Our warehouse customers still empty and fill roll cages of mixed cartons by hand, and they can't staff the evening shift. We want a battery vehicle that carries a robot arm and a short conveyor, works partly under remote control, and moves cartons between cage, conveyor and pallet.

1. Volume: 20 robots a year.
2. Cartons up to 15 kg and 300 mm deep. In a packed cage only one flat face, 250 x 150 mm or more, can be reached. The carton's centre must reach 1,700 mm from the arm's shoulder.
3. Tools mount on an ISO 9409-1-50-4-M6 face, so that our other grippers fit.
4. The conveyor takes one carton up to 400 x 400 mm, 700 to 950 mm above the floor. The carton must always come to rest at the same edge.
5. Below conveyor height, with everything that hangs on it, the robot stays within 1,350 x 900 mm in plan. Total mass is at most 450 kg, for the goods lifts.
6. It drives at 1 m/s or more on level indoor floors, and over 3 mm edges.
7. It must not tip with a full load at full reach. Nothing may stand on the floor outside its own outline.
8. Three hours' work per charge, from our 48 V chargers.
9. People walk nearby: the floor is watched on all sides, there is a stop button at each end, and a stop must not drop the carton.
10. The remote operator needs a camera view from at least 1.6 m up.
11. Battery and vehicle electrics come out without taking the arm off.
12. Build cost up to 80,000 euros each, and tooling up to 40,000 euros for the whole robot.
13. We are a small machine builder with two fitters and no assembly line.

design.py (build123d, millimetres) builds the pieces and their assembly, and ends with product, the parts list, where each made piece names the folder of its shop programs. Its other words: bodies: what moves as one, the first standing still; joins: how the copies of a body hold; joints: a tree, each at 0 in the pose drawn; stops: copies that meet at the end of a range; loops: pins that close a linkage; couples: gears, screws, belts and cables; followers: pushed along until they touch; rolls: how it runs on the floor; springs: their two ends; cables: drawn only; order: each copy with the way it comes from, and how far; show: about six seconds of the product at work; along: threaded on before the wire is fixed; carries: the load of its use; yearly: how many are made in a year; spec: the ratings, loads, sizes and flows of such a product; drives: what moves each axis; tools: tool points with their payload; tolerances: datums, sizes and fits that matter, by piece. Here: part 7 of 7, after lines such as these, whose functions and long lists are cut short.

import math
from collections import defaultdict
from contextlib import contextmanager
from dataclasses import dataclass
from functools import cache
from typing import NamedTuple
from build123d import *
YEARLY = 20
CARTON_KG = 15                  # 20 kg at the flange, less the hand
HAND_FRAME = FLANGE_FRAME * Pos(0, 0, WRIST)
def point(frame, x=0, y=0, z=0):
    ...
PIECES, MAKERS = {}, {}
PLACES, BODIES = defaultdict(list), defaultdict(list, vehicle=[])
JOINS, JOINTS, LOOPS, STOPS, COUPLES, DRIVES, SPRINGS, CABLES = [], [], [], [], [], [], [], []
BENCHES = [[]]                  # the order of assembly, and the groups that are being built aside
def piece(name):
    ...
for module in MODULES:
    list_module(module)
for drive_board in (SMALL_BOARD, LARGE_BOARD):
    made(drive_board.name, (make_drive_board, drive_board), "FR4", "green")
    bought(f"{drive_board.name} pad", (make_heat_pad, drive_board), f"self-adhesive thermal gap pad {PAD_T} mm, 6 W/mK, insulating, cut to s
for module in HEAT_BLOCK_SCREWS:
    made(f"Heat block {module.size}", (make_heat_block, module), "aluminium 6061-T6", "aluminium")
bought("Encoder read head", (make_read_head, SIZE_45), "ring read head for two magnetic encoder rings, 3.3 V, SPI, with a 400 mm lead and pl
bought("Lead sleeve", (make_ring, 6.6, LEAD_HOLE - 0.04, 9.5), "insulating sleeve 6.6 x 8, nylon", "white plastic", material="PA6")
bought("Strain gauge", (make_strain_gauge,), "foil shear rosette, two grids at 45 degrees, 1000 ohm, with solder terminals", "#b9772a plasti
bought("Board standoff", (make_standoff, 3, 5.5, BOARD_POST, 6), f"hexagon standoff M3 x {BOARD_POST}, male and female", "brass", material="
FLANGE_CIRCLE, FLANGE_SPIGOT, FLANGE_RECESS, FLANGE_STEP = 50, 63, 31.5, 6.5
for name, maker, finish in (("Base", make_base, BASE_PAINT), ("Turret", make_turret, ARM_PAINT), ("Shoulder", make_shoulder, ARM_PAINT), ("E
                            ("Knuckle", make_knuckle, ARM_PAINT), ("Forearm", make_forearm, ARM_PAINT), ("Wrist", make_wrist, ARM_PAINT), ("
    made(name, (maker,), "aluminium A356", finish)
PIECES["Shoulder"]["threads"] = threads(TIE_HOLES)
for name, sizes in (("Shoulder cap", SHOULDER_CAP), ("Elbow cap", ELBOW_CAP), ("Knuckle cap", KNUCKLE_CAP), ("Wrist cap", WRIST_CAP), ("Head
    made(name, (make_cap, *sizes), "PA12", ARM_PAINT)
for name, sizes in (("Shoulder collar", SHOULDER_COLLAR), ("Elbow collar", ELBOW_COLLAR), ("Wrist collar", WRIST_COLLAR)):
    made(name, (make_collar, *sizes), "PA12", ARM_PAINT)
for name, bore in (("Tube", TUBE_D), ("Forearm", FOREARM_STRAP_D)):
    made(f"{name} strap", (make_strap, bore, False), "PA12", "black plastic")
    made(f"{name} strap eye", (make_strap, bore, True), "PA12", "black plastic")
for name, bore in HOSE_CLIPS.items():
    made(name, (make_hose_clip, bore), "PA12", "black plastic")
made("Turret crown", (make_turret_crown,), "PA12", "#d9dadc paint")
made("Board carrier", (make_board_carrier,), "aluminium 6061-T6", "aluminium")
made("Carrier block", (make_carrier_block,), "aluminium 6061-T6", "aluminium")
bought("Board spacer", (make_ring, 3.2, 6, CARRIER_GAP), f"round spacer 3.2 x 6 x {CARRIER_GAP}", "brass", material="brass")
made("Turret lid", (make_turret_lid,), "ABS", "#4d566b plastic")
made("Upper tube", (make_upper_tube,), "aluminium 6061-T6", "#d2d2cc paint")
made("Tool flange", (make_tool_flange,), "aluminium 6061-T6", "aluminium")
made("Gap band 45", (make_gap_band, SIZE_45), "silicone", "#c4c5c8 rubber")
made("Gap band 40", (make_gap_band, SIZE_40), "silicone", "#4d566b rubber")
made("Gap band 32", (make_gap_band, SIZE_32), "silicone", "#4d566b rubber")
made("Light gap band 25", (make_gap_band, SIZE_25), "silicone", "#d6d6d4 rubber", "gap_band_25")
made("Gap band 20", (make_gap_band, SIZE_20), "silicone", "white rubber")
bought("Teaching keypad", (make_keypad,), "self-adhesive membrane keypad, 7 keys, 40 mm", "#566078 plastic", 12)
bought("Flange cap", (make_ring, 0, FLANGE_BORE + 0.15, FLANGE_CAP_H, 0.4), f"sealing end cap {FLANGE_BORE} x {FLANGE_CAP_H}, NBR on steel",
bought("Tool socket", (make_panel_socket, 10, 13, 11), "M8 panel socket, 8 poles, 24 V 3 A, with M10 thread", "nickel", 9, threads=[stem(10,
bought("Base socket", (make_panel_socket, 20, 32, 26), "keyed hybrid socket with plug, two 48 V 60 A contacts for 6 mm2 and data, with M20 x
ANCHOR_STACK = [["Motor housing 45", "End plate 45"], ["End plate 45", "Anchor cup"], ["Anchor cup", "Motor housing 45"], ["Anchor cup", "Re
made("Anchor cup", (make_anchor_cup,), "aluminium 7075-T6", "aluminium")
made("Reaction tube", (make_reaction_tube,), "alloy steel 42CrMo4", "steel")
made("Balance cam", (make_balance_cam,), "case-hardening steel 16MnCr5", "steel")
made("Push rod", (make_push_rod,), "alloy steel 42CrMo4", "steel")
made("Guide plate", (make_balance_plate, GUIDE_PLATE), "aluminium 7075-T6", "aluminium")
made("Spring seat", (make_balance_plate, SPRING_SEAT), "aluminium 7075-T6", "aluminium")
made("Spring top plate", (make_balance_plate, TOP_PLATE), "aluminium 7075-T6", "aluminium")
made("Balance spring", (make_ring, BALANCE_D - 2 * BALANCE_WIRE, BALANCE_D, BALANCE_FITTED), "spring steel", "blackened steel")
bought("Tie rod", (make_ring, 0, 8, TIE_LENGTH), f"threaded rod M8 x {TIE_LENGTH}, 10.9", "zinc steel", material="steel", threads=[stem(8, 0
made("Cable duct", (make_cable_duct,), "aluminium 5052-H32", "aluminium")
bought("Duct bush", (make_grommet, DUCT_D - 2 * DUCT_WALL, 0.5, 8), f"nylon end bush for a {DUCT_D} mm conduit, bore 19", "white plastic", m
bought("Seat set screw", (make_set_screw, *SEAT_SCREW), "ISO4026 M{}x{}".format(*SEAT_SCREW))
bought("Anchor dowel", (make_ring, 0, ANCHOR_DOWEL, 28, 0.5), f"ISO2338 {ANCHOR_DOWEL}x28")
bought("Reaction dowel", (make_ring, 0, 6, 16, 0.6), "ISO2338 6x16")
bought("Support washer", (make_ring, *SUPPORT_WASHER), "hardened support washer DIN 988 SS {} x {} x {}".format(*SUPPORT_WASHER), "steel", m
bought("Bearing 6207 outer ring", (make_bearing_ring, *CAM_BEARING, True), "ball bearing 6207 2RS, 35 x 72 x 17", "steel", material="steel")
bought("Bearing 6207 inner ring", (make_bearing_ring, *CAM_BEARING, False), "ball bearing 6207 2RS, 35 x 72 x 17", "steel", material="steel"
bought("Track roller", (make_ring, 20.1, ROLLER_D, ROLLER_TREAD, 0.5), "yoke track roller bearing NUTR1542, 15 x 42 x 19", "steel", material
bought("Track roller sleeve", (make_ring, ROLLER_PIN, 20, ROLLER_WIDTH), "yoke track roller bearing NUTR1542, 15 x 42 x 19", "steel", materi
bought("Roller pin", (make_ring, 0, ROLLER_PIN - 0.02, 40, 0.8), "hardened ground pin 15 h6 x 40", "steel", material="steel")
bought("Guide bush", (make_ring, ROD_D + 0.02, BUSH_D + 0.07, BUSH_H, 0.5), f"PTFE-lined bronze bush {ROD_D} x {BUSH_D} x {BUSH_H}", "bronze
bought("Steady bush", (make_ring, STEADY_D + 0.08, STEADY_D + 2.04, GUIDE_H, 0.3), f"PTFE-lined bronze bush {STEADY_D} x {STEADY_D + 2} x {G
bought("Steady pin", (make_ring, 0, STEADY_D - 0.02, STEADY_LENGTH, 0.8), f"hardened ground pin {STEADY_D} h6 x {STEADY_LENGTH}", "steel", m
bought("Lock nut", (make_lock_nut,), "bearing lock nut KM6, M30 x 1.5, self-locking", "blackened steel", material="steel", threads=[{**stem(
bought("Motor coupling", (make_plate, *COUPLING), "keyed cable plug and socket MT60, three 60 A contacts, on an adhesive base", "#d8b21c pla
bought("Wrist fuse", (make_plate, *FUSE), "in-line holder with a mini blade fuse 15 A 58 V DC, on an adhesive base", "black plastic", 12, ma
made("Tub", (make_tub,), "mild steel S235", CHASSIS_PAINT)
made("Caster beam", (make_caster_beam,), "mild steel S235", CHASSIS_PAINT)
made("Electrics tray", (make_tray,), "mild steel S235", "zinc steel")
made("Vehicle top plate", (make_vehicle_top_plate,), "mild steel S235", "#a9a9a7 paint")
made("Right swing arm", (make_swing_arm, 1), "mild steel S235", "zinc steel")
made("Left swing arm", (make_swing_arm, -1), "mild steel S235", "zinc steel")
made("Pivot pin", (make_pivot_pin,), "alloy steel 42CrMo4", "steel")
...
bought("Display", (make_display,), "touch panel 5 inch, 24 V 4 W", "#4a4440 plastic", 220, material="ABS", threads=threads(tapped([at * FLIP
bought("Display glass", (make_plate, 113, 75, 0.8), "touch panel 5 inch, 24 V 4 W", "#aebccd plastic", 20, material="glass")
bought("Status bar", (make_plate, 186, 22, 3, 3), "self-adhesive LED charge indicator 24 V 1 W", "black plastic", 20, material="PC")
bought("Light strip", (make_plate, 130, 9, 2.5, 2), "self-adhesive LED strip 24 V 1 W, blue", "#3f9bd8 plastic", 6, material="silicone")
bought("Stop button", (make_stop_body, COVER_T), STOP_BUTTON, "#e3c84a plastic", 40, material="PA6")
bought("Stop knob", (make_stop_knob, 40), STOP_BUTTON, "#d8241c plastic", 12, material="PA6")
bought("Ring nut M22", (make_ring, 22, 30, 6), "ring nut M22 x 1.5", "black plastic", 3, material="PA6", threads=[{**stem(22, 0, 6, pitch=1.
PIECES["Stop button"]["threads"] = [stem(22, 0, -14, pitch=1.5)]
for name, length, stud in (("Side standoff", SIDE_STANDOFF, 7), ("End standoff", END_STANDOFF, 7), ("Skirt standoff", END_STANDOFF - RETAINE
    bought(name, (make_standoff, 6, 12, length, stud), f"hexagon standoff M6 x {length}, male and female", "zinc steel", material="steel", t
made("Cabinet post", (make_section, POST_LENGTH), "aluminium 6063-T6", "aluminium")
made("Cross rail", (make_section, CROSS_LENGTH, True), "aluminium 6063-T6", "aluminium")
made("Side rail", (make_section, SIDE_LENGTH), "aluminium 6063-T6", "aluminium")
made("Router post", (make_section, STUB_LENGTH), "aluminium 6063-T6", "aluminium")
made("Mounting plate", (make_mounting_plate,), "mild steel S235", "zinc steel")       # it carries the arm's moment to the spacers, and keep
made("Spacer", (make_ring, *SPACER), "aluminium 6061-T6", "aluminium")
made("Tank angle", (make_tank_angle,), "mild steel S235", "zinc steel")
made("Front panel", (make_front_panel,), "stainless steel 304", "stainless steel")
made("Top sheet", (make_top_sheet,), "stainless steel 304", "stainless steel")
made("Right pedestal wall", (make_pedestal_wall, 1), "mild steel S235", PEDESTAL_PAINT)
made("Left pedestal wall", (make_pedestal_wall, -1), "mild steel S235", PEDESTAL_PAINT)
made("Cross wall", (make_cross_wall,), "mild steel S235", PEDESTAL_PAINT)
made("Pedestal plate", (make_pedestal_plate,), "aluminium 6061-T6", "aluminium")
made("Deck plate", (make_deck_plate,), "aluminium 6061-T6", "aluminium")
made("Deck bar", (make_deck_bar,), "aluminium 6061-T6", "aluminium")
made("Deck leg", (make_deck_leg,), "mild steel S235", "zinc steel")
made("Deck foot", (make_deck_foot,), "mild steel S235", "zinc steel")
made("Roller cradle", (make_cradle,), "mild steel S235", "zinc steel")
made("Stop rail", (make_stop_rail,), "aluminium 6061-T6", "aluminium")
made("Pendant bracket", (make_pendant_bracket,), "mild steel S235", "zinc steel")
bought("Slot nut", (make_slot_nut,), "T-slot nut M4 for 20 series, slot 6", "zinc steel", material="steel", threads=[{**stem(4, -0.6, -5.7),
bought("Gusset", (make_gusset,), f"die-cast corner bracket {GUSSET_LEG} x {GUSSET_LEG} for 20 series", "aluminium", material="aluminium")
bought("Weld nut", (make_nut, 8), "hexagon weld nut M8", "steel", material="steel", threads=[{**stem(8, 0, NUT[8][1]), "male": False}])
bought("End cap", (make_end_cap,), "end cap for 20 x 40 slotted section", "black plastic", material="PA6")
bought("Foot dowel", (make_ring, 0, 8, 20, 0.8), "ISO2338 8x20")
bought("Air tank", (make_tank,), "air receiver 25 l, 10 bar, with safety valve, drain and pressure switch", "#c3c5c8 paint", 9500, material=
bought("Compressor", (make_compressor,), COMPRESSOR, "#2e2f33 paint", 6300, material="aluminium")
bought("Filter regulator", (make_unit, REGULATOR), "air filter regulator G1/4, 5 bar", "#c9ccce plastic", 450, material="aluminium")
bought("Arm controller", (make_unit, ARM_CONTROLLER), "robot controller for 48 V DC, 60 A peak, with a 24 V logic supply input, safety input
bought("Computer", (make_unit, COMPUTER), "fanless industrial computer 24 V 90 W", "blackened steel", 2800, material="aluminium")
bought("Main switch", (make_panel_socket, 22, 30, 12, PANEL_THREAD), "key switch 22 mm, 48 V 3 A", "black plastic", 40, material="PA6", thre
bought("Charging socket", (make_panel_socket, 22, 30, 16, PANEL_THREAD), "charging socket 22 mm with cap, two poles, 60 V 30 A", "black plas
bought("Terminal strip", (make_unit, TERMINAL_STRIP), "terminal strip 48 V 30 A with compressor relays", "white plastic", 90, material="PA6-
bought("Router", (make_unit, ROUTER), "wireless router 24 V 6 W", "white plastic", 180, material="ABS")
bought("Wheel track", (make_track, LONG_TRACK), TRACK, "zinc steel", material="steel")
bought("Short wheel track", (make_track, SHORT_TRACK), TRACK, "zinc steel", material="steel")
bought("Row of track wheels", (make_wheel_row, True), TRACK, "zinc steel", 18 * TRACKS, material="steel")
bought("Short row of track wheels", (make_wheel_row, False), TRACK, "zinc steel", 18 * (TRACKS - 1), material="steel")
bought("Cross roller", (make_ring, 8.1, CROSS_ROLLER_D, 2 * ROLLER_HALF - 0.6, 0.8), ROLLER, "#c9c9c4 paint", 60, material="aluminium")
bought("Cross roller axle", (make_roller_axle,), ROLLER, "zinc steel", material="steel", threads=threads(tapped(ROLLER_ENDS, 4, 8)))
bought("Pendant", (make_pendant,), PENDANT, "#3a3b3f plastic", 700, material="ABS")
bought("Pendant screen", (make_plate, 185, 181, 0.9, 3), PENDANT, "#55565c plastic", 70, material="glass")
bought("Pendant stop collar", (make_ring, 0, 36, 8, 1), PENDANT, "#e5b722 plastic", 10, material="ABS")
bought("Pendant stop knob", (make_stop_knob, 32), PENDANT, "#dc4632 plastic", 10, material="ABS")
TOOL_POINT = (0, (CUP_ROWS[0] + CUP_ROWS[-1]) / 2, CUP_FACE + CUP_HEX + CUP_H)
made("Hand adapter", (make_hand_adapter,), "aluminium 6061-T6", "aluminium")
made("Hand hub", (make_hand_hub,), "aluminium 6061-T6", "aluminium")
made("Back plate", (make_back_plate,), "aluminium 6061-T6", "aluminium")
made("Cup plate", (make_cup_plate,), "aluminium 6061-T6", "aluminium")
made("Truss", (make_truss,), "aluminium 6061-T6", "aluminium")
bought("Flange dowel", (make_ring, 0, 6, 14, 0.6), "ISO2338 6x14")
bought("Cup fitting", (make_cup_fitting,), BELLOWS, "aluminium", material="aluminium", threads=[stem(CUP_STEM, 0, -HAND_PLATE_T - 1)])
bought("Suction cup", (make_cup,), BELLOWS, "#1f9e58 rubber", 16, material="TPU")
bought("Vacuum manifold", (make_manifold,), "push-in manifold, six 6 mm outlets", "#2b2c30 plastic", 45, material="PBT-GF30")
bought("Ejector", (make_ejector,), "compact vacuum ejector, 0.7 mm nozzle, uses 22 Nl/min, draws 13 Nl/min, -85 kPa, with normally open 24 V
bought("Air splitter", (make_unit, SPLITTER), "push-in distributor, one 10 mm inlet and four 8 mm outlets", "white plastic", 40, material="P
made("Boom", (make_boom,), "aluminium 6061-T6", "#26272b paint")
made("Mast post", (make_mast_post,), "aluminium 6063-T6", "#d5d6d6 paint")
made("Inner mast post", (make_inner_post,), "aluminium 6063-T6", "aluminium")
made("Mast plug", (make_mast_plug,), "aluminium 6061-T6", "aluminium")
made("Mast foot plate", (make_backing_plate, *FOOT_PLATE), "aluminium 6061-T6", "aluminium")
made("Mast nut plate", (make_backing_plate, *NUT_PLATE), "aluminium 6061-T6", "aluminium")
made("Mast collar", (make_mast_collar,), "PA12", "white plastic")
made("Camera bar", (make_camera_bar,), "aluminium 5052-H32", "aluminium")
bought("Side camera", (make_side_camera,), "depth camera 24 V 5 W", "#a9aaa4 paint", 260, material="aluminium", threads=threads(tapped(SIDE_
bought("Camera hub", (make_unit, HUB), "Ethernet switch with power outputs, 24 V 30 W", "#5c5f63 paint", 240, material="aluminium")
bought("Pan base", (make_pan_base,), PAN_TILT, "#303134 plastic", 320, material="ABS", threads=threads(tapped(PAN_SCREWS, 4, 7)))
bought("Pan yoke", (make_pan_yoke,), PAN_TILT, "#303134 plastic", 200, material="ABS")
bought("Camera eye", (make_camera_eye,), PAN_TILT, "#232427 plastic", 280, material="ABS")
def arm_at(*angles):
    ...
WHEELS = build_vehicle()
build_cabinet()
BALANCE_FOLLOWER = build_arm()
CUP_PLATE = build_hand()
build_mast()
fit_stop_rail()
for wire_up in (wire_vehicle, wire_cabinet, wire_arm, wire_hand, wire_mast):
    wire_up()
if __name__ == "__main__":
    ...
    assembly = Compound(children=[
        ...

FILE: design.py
        *[at * piece("Cap screw M3x16") for at in PLACES["Cap screw M3x16"]],  # Cap screw M3x16
        *[at * piece("Support washer") for at in PLACES["Support washer"]],  # Support washer
        *[at * piece("Shoulder") for at in PLACES["Shoulder"]],  # Shoulder
        *[at * piece("Bearing 6207 outer ring") for at in PLACES["Bearing 6207 outer ring"]],  # Bearing 6207 outer ring
        *[at * piece("Bearing 6207 inner ring") for at in PLACES["Bearing 6207 inner ring"]],  # Bearing 6207 inner ring
        *[at * piece("Balance cam") for at in PLACES["Balance cam"]],  # Balance cam
        *[at * piece("Lock nut") for at in PLACES["Lock nut"]],  # Lock nut
        *[at * piece("Push rod") for at in PLACES["Push rod"]],  # Push rod
        *[at * piece("Track roller") for at in PLACES["Track roller"]],  # Track roller
        *[at * piece("Track roller sleeve") for at in PLACES["Track roller sleeve"]],  # Track roller sleeve
        *[at * piece("Roller pin") for at in PLACES["Roller pin"]],  # Roller pin
        *[at * piece("Tie rod") for at in PLACES["Tie rod"]],  # Tie rod
        *[at * piece("Guide plate") for at in PLACES["Guide plate"]],  # Guide plate
        *[at * piece("Guide bush") for at in PLACES["Guide bush"]],  # Guide bush
        *[at * piece("Steady bush") for at in PLACES["Steady bush"]],  # Steady bush
        *[at * piece("Cable duct") for at in PLACES["Cable duct"]],  # Cable duct
        *[at * piece("Duct bush") for at in PLACES["Duct bush"]],  # Duct bush
        *[at * piece("Spring seat") for at in PLACES["Spring seat"]],  # Spring seat
        *[at * piece("Steady pin") for at in PLACES["Steady pin"]],  # Steady pin
        *[at * piece("Seat set screw") for at in PLACES["Seat set screw"]],  # Seat set screw
        *[at * piece("Balance spring") for at in PLACES["Balance spring"]],  # Balance spring
        *[at * piece("Spring top plate") for at in PLACES["Spring top plate"]],  # Spring top plate
        *[at * piece("Upper tube") for at in PLACES["Upper tube"]],  # Upper tube
        *[at * piece("Elbow") for at in PLACES["Elbow"]],  # Elbow
        *[at * piece("Shoulder collar") for at in PLACES["Shoulder collar"]],  # Shoulder collar
        *[at * piece("Button screw M3x20") for at in PLACES["Button screw M3x20"]],  # Button screw M3x20
        *[at * piece("Elbow collar") for at in PLACES["Elbow collar"]],  # Elbow collar
        *[at * piece("Countersunk screw M4x16") for at in PLACES["Countersunk screw M4x16"]],  # Countersunk screw M4x16
        *[at * piece("Button screw M3x10") for at in PLACES["Button screw M3x10"]],  # Button screw M3x10
        *[at * piece("Motor housing 40") for at in PLACES["Motor housing 40"]],  # Motor housing 40
        *[at * piece("Stator 40") for at in PLACES["Stator 40"]],  # Stator 40
        *[at * piece("Bearing 6807 outer ring") for at in PLACES["Bearing 6807 outer ring"]],  # Bearing 6807 outer ring
        *[at * piece("Bearing 6807 inner ring") for at in PLACES["Bearing 6807 inner ring"]],  # Bearing 6807 inner ring
        *[at * piece("Rotor shaft 40") for at in PLACES["Rotor shaft 40"]],  # Rotor shaft 40
        *[at * piece("Rotor 40") for at in PLACES["Rotor 40"]],  # Rotor 40
        *[at * piece("End plate 40") for at in PLACES["End plate 40"]],  # End plate 40
        *[at * piece("Brake hub 40") for at in PLACES["Brake hub 40"]],  # Brake hub 40
        *[at * piece("Brake 40") for at in PLACES["Brake 40"]],  # Brake 40
        *[at * piece("Brake disc 40") for at in PLACES["Brake disc 40"]],  # Brake disc 40
        *[at * piece("Heat block 40") for at in PLACES["Heat block 40"]],  # Heat block 40
        *[at * piece("Cap screw M4x40") for at in PLACES["Cap screw M4x40"]],  # Cap screw M4x40
        *[at * piece("Shaft seal 40") for at in PLACES["Shaft seal 40"]],  # Shaft seal 40
        *[at * piece("Wave generator 40") for at in PLACES["Wave generator 40"]],  # Wave generator 40
        *[at * piece("Circular spline 40") for at in PLACES["Circular spline 40"]],  # Circular spline 40
        *[at * piece("Roller outer ring 40") for at in PLACES["Roller outer ring 40"]],  # Roller outer ring 40
        *[at * piece("Roller inner ring 40") for at in PLACES["Roller inner ring 40"]],  # Roller inner ring 40
        *[at * piece("Flexspline 40") for at in PLACES["Flexspline 40"]],  # Flexspline 40
        *[at * piece("Reducer O-ring 40") for at in PLACES["Reducer O-ring 40"]],  # Reducer O-ring 40
        *[at * piece("Output tube 40") for at in PLACES["Output tube 40"]],  # Output tube 40
        *[at * piece("V-ring 40") for at in PLACES["V-ring 40"]],  # V-ring 40
        *[at * piece("Bearing 6705 outer ring") for at in PLACES["Bearing 6705 outer ring"]],  # Bearing 6705 outer ring
        *[at * piece("Bearing 6705 inner ring") for at in PLACES["Bearing 6705 inner ring"]],  # Bearing 6705 inner ring
        *[at * piece("Rotor encoder ring 40") for at in PLACES["Rotor encoder ring 40"]],  # Rotor encoder ring 40
        *[at * piece("Output encoder ring 40") for at in PLACES["Output encoder ring 40"]],  # Output encoder ring 40
        *[at * piece("Cap screw M8x45") for at in PLACES["Cap screw M8x45"]],  # Cap screw M8x45
        *[at * piece("Torque sensor 40") for at in PLACES["Torque sensor 40"]],  # Torque sensor 40
        *[at * piece("Cable sleeve 40") for at in PLACES["Cable sleeve 40"]],  # Cable sleeve 40
        *[at * piece("Shoulder cap") for at in PLACES["Shoulder cap"]],  # Shoulder cap
        *[at * piece("Elbow cap") for at in PLACES["Elbow cap"]],  # Elbow cap
        *[at * piece("Wrist fuse") for at in PLACES["Wrist fuse"]],  # Wrist fuse
        *[at * piece("Knuckle") for at in PLACES["Knuckle"]],  # Knuckle
        *[at * piece("Gap band 40") for at in PLACES["Gap band 40"]],  # Gap band 40
        *[at * piece("Motor housing 32") for at in PLACES["Motor housing 32"]],  # Motor housing 32
        *[at * piece("Stator 32") for at in PLACES["Stator 32"]],  # Stator 32
        *[at * piece("Bearing 6806 outer ring") for at in PLACES["Bearing 6806 outer ring"]],  # Bearing 6806 outer ring
        *[at * piece("Bearing 6806 inner ring") for at in PLACES["Bearing 6806 inner ring"]],  # Bearing 6806 inner ring
        *[at * piece("Rotor shaft 32") for at in PLACES["Rotor shaft 32"]],  # Rotor shaft 32
        *[at * piece("Rotor 32") for at in PLACES["Rotor 32"]],  # Rotor 32
        *[at * piece("End plate 32") for at in PLACES["End plate 32"]],  # End plate 32
        *[at * piece("Brake hub 32") for at in PLACES["Brake hub 32"]],  # Brake hub 32
        *[at * piece("Brake 32") for at in PLACES["Brake 32"]],  # Brake 32
        *[at * piece("Brake disc 32") for at in PLACES["Brake disc 32"]],  # Brake disc 32
        *[at * piece("Heat block 25") for at in PLACES["Heat block 25"]],  # Heat block 25
        *[at * piece("Cap screw M3x35") for at in PLACES["Cap screw M3x35"]],  # Cap screw M3x35
        *[at * piece("Wrist drive board pad") for at in PLACES["Wrist drive board pad"]],  # Wrist drive board pad
        *[at * piece("Shaft seal 32") for at in PLACES["Shaft seal 32"]],  # Shaft seal 32
        *[at * piece("Wave generator 32") for at in PLACES["Wave generator 32"]],  # Wave generator 32
        *[at * piece("Circular spline 32") for at in PLACES["Circular spline 32"]],  # Circular spline 32
        *[at * piece("Roller outer ring 32") for at in PLACES["Roller outer ring 32"]],  # Roller outer ring 32
        *[at * piece("Roller inner ring 32") for at in PLACES["Roller inner ring 32"]],  # Roller inner ring 32
        *[at * piece("Flexspline 32") for at in PLACES["Flexspline 32"]],  # Flexspline 32
        *[at * piece("Reducer O-ring 32") for at in PLACES["Reducer O-ring 32"]],  # Reducer O-ring 32
        *[at * piece("Output tube 32") for at in PLACES["Output tube 32"]],  # Output tube 32
        *[at * piece("V-ring 32") for at in PLACES["V-ring 32"]],  # V-ring 32
        *[at * piece("Cap screw M5x50") for at in PLACES["Cap screw M5x50"]],  # Cap screw M5x50
        *[at * piece("Bearing 6704 outer ring") for at in PLACES["Bearing 6704 outer ring"]],  # Bearing 6704 outer ring
        *[at * piece("Bearing 6704 inner ring") for at in PLACES["Bearing 6704 inner ring"]],  # Bearing 6704 inner ring
        *[at * piece("Rotor encoder ring 32") for at in PLACES["Rotor encoder ring 32"]],  # Rotor encoder ring 32
        *[at * piece("Output encoder ring 32") for at in PLACES["Output encoder ring 32"]],  # Output encoder ring 32
        *[at * piece("Wrist drive board") for at in PLACES["Wrist drive board"]],  # Wrist drive board
        *[at * piece("Cap screw M5x65") for at in PLACES["Cap screw M5x65"]],  # Cap screw M5x65
        *[at * piece("Torque sensor 32") for at in PLACES["Torque sensor 32"]],  # Torque sensor 32
        *[at * piece("Cable sleeve 32") for at in PLACES["Cable sleeve 32"]],  # Cable sleeve 32
        *[at * piece("Cap screw M8x25") for at in PLACES["Cap screw M8x25"]],  # Cap screw M8x25
        *[at * piece("Knuckle cap") for at in PLACES["Knuckle cap"]],  # Knuckle cap
        *[at * piece("Forearm") for at in PLACES["Forearm"]],  # Forearm
        *[at * piece("Countersunk screw M4x12") for at in PLACES["Countersunk screw M4x12"]],  # Countersunk screw M4x12
        *[at * piece("Gap band 32") for at in PLACES["Gap band 32"]],  # Gap band 32
        *[at * piece("Wrist") for at in PLACES["Wrist"]],  # Wrist
        *[at * piece("Countersunk screw M5x16") for at in PLACES["Countersunk screw M5x16"]],  # Countersunk screw M5x16
        *[at * piece("Wrist collar") for at in PLACES["Wrist collar"]],  # Wrist collar
        *[at * piece("Countersunk screw M4x25") for at in PLACES["Countersunk screw M4x25"]],  # Countersunk screw M4x25
        *[at * piece("Motor housing 25") for at in PLACES["Motor housing 25"]],  # Motor housing 25
        *[at * piece("Stator 25") for at in PLACES["Stator 25"]],  # Stator 25
        *[at * piece("Rotor shaft 25") for at in PLACES["Rotor shaft 25"]],  # Rotor shaft 25
        *[at * piece("Rotor 25") for at in PLACES["Rotor 25"]],  # Rotor 25
        *[at * piece("End plate 25") for at in PLACES["End plate 25"]],  # End plate 25
        *[at * piece("Brake hub 25") for at in PLACES["Brake hub 25"]],  # Brake hub 25
        *[at * piece("Brake 25") for at in PLACES["Brake 25"]],  # Brake 25
        *[at * piece("Brake disc 25") for at in PLACES["Brake disc 25"]],  # Brake disc 25
        *[at * piece("Shaft seal 25") for at in PLACES["Shaft seal 25"]],  # Shaft seal 25
        *[at * piece("Wave generator 25") for at in PLACES["Wave generator 25"]],  # Wave generator 25
        *[at * piece("Circular spline 25") for at in PLACES["Circular spline 25"]],  # Circular spline 25
        *[at * piece("Roller outer ring 25") for at in PLACES["Roller outer ring 25"]],  # Roller outer ring 25
        *[at * piece("Roller inner ring 25") for at in PLACES["Roller inner ring 25"]],  # Roller inner ring 25
        *[at * piece("Flexspline 25") for at in PLACES["Flexspline 25"]],  # Flexspline 25
        *[at * piece("Reducer O-ring 25") for at in PLACES["Reducer O-ring 25"]],  # Reducer O-ring 25
        *[at * piece("Output tube 25") for at in PLACES["Output tube 25"]],  # Output tube 25
        *[at * piece("V-ring 25") for at in PLACES["V-ring 25"]],  # V-ring 25
        *[at * piece("Rotor encoder ring 25") for at in PLACES["Rotor encoder ring 25"]],  # Rotor encoder ring 25
        *[at * piece("Output encoder ring 25") for at in PLACES["Output encoder ring 25"]],  # Output encoder ring 25
        *[at * piece("Cap screw M5x35") for at in PLACES["Cap screw M5x35"]],  # Cap screw M5x35
        *[at * piece("Torque sensor 25") for at in PLACES["Torque sensor 25"]],  # Torque sensor 25
        *[at * piece("Cable sleeve 25") for at in PLACES["Cable sleeve 25"]],  # Cable sleeve 25
        *[at * piece("Cap screw M6x20") for at in PLACES["Cap screw M6x20"]],  # Cap screw M6x20
        *[at * piece("Wrist cap") for at in PLACES["Wrist cap"]],  # Wrist cap
        *[at * piece("Head") for at in PLACES["Head"]],  # Head
        *[at * piece("Light gap band 25") for at in PLACES["Light gap band 25"]],  # Light gap band 25
        *[at * piece("Motor housing 20") for at in PLACES["Motor housing 20"]],  # Motor housing 20
        *[at * piece("Stator 20") for at in PLACES["Stator 20"]],  # Stator 20
        *[at * piece("Bearing 6805 outer ring") for at in PLACES["Bearing 6805 outer ring"]],  # Bearing 6805 outer ring
        *[at * piece("Bearing 6805 inner ring") for at in PLACES["Bearing 6805 inner ring"]],  # Bearing 6805 inner ring
        *[at * piece("Rotor shaft 20") for at in PLACES["Rotor shaft 20"]],  # Rotor shaft 20
        *[at * piece("Rotor 20") for at in PLACES["Rotor 20"]],  # Rotor 20
        *[at * piece("End plate 20") for at in PLACES["End plate 20"]],  # End plate 20
        *[at * piece("Brake hub 20") for at in PLACES["Brake hub 20"]],  # Brake hub 20
        *[at * piece("Brake 20") for at in PLACES["Brake 20"]],  # Brake 20
        *[at * piece("Brake disc 20") for at in PLACES["Brake disc 20"]],  # Brake disc 20
        *[at * piece("Heat block 20") for at in PLACES["Heat block 20"]],  # Heat block 20
        *[at * piece("Shaft seal 20") for at in PLACES["Shaft seal 20"]],  # Shaft seal 20
        *[at * piece("Wave generator 20") for at in PLACES["Wave generator 20"]],  # Wave generator 20
        *[at * piece("Circular spline 20") for at in PLACES["Circular spline 20"]],  # Circular spline 20
        *[at * piece("Roller outer ring 20") for at in PLACES["Roller outer ring 20"]],  # Roller outer ring 20
        *[at * piece("Roller inner ring 20") for at in PLACES["Roller inner ring 20"]],  # Roller inner ring 20
        *[at * piece("Flexspline 20") for at in PLACES["Flexspline 20"]],  # Flexspline 20
        *[at * piece("Reducer O-ring 20") for at in PLACES["Reducer O-ring 20"]],  # Reducer O-ring 20
        *[at * piece("Output tube 20") for at in PLACES["Output tube 20"]],  # Output tube 20
        *[at * piece("V-ring 20") for at in PLACES["V-ring 20"]],  # V-ring 20
        *[at * piece("Bearing 6702 outer ring") for at in PLACES["Bearing 6702 outer ring"]],  # Bearing 6702 outer ring
        *[at * piece("Bearing 6702 inner ring") for at in PLACES["Bearing 6702 inner ring"]],  # Bearing 6702 inner ring
        *[at * piece("Rotor encoder ring 20") for at in PLACES["Rotor encoder ring 20"]],  # Rotor encoder ring 20
        *[at * piece("Output encoder ring 20") for at in PLACES["Output encoder ring 20"]],  # Output encoder ring 20
        *[at * piece("Cap screw M5x30") for at in PLACES["Cap screw M5x30"]],  # Cap screw M5x30
        *[at * piece("Torque sensor 20") for at in PLACES["Torque sensor 20"]],  # Torque sensor 20
        *[at * piece("Cable sleeve 20") for at in PLACES["Cable sleeve 20"]],  # Cable sleeve 20
        *[at * piece("Cap screw M5x16") for at in PLACES["Cap screw M5x16"]],  # Cap screw M5x16
        *[at * piece("Head cap") for at in PLACES["Head cap"]],  # Head cap
        *[at * piece("Teaching keypad") for at in PLACES["Teaching keypad"]],  # Teaching keypad
        *[at * piece("Tool flange") for at in PLACES["Tool flange"]],  # Tool flange
        *[at * piece("Gap band 20") for at in PLACES["Gap band 20"]],  # Gap band 20
        *[at * piece("Tool socket") for at in PLACES["Tool socket"]],  # Tool socket
        *[at * piece("Flange cap") for at in PLACES["Flange cap"]],  # Flange cap
        *[at * piece("Tube strap eye") for at in PLACES["Tube strap eye"]],  # Tube strap eye
        *[at * piece("Tube strap") for at in PLACES["Tube strap"]],  # Tube strap
        *[at * piece("Cap screw M4x25") for at in PLACES["Cap screw M4x25"]],  # Cap screw M4x25
        *[at * piece("Forearm strap eye") for at in PLACES["Forearm strap eye"]],  # Forearm strap eye
        *[at * piece("Forearm strap") for at in PLACES["Forearm strap"]],  # Forearm strap
        *[at * piece("Hand adapter") for at in PLACES["Hand adapter"]],  # Hand adapter
        *[at * piece("Flange dowel") for at in PLACES["Flange dowel"]],  # Flange dowel
        *[at * piece("Cap screw M6x30") for at in PLACES["Cap screw M6x30"]],  # Cap screw M6x30
        *[at * piece("Back plate") for at in PLACES["Back plate"]],  # Back plate
        *[at * piece("Hand hub") for at in PLACES["Hand hub"]],  # Hand hub
        *[at * piece("Vacuum manifold") for at in PLACES["Vacuum manifold"]],  # Vacuum manifold
        *[at * piece("Ejector") for at in PLACES["Ejector"]],  # Ejector
        *[at * piece("Air splitter") for at in PLACES["Air splitter"]],  # Air splitter
        *[at * piece("Truss") for at in PLACES["Truss"]],  # Truss
        *[at * piece("Hose clip") for at in PLACES["Hose clip"]],  # Hose clip
        *[at * piece("Cap screw M3x10") for at in PLACES["Cap screw M3x10"]],  # Cap screw M3x10
        *[at * piece("Cup plate") for at in PLACES["Cup plate"]],  # Cup plate
        *[at * piece("Cup fitting") for at in PLACES["Cup fitting"]],  # Cup fitting
        *[at * piece("Suction cup") for at in PLACES["Suction cup"]],  # Suction cup
        *[at * piece("Countersunk screw M6x20") for at in PLACES["Countersunk screw M6x20"]],  # Countersunk screw M6x20
        *[at * piece("Boom") for at in PLACES["Boom"]],  # Boom
        *[at * piece("Mast post") for at in PLACES["Mast post"]],  # Mast post
        *[at * piece("Mast foot plate") for at in PLACES["Mast foot plate"]],  # Mast foot plate
        *[at * piece("Mast collar") for at in PLACES["Mast collar"]],  # Mast collar
        *[at * piece("Inner mast post") for at in PLACES["Inner mast post"]],  # Inner mast post
        *[at * piece("Mast nut plate") for at in PLACES["Mast nut plate"]],  # Mast nut plate
        *[at * piece("Mast plug") for at in PLACES["Mast plug"]],  # Mast plug
        *[at * piece("Camera hub") for at in PLACES["Camera hub"]],  # Camera hub
        *[at * piece("Camera bar") for at in PLACES["Camera bar"]],  # Camera bar
        *[at * piece("Side camera") for at in PLACES["Side camera"]],  # Side camera
        *[at * piece("Pan base") for at in PLACES["Pan base"]],  # Pan base
        *[at * piece("Pan yoke") for at in PLACES["Pan yoke"]],  # Pan yoke
        *[at * piece("Camera eye") for at in PLACES["Camera eye"]],  # Camera eye
        *[at * piece("Cap screw M5x14") for at in PLACES["Cap screw M5x14"]],  # Cap screw M5x14
        *[at * piece("Stop rail") for at in PLACES["Stop rail"]],  # Stop rail
    ])

product = {
    "name": "Mobile case-handling robot with roller deck",
    "yearly": YEARLY,

    "pieces": PIECES,
    "bodies": BODIES,
    "joins": JOINS,
    "joints": JOINTS,
    "loops": LOOPS,
    "stops": STOPS,
    "couples": COUPLES,
    "followers": [BALANCE_FOLLOWER],
    "springs": SPRINGS,
    "tolerances": {"together": ANCHOR_STACK},
    # The controller keeps a carton's centre within the 1700 mm reach. There the arm's moment is 730 N m: J1's bearing allows 1127, and J2 carries 500 beside its spring's 230.
    # With the forearm level and the carton's centre 150 mm off the cups, J3 carries 303 N m, J5 80, and J4's bearing 268 of its 580; a stop by J3's brake makes that 350.
    # The arm unfolds only with the swing arms' cylinders and the casters locked. No spring then lifts a caster, and sideways the robot tips at 1200 N m, over a drive wheel.
    # The tool's speed is held to 1 m/s, which at full reach is 0.6 rad/s. There J1 and J2 ramp at 1.5 rad/s2, which makes 840 N m and stops them in 0.4 s; brakes that fall in make 850.
    # Casters and wheels hold 960 N m of yaw against the 460 of J1's brake.
    "drives": DRIVES,
    "tools": [{"on": CUP_PLATE, "at": point(HAND_FRAME, *TOOL_POINT), "payload_kg": CARTON_KG}],
    "rolls": {"along": [0, -1, 0], "wheels": WHEELS},
    # Supply rails
    #   48 V, 100 A: battery with its own fuse > main contactor, closed by the key switch > branch fuses; the charging socket has a 30 A fuse of its own.
    #   Two safety contactors feed the wheel driver (60 A peak) and the arm's bus (40 A, 60 A for a second, 50 A fuse); the vehicle and the arm never move together.
    #   48 V, 20 A, not cut by a stop: power box > terminal strip > relays > two compressors (7 A each), switched by the tank's pressure switch.
    #   24 V, 15 A, not cut by a stop: converter > vehicle controller (scanners, displays, lamps, contactor coils), computer (router, camera hub) and arm controller's logic (pendant, ejectors).
    # Drivers and inputs
    #   Wheel motors, their brakes and encoders: wheel driver, one hybrid cable each; it takes its commands from the vehicle controller. The casters' locks and the lock cylinders' valves: its brake outputs, one cable each.
    #   J1 to J6: each motor's three leads are soldered into its own drive board, and its brake and strain gauges plug in; two sensors on the board read the rotor's and the output's ring.
    #   J2's board lies under the turret's crown: its motor is joined by a coupling, and a read head in the anchor cup reads the rings.
    #   Rated and peak current: J1 and J2 25 and 55 A, J3 19 and 41 A, on the 55 A board; J4 and J5 6.3 and 15 A, J6 4.2 and 9 A, on the 15 A board.
    #   The boards hang on one bus from the arm controller, through the base's socket and each hollow shaft: silicone cores of 6 mm2 on XT60 plugs, beyond J3 2.5 mm2 on XT30, and a pair for RS-485.
    #   A 15 A fuse in the elbow's cap guards the thin half; the controller holds the three wrist joints to 14 A together.
    #   Each board makes 24 V for its brake; the J6 board also feeds the keypad and the tool sockets.
    #   Ejectors: 24 V from the arm controller through the conduit, commands through the tool sockets. Cameras and the pan-tilt head: camera hub, one cable to the computer.
    # Stop circuit
    #   All three stop buttons and both scanners go to the vehicle controller's safety inputs; the pendant's two contacts are wired straight through the arm controller's terminals.
    #   While the arm works, the scanners' field reaches 2.2 m round the gap between arm and conveyor, with only the cage and pallet in use left out.
    #   A scanner ramps the drives to rest and leaves them powered. A button ramps them to rest and, a second later, drops both contactors: the spring brakes, the casters' locks and the lock cylinders close.
    #   With the buttons reset, the pendant closes the contactors again, and can release one brake at a time.
    #   The ejectors keep their supply and their air saving, so the carton stays held; all four blowing without a break take what the compressors give at 4.2 bar.
    "cables": CABLES,
    "order": BENCHES[0],
    "show": [{"move": {"roll": 250, "camera pan": 60, "camera tilt": 25}, "seconds": 0.8},
             {"move": arm_at(-17, 33, 9, -41, -1, 45), "seconds": 1},
             {"move": arm_at(5, 18, -11, -20, 15, 33), "seconds": 0.8},
             {"move": {**arm_at(50, 15, -24, -4, 36, 36), "camera pan": 0}, "seconds": 0.7},
             {"move": {**arm_at(96, 32, -16, 52, 72, 51), "camera pan": -50, "camera tilt": 40}, "seconds": 1},
             {"move": arm_at(96, 16, -7, 40, 86, 28), "seconds": 0.5},
             {"move": {**arm_at(144, 45, 55, -30, -20, 10), "camera pan": 0, "camera tilt": 10, "roll": 0}, "seconds": 1.4}],
    "carries": [{"on": [CUP_PLATE], "newtons": CARTON_KG * 10}, {"on": ["Deck plate-1"], "newtons": CARTON_KG * 10}],
    "spec": {"grams": 360000,
             "volts": 48, "watts": 600, "run_hours": 3, "mates": [["Tool flange-1", f"PCD {FLANGE_CIRCLE}"]]},
}
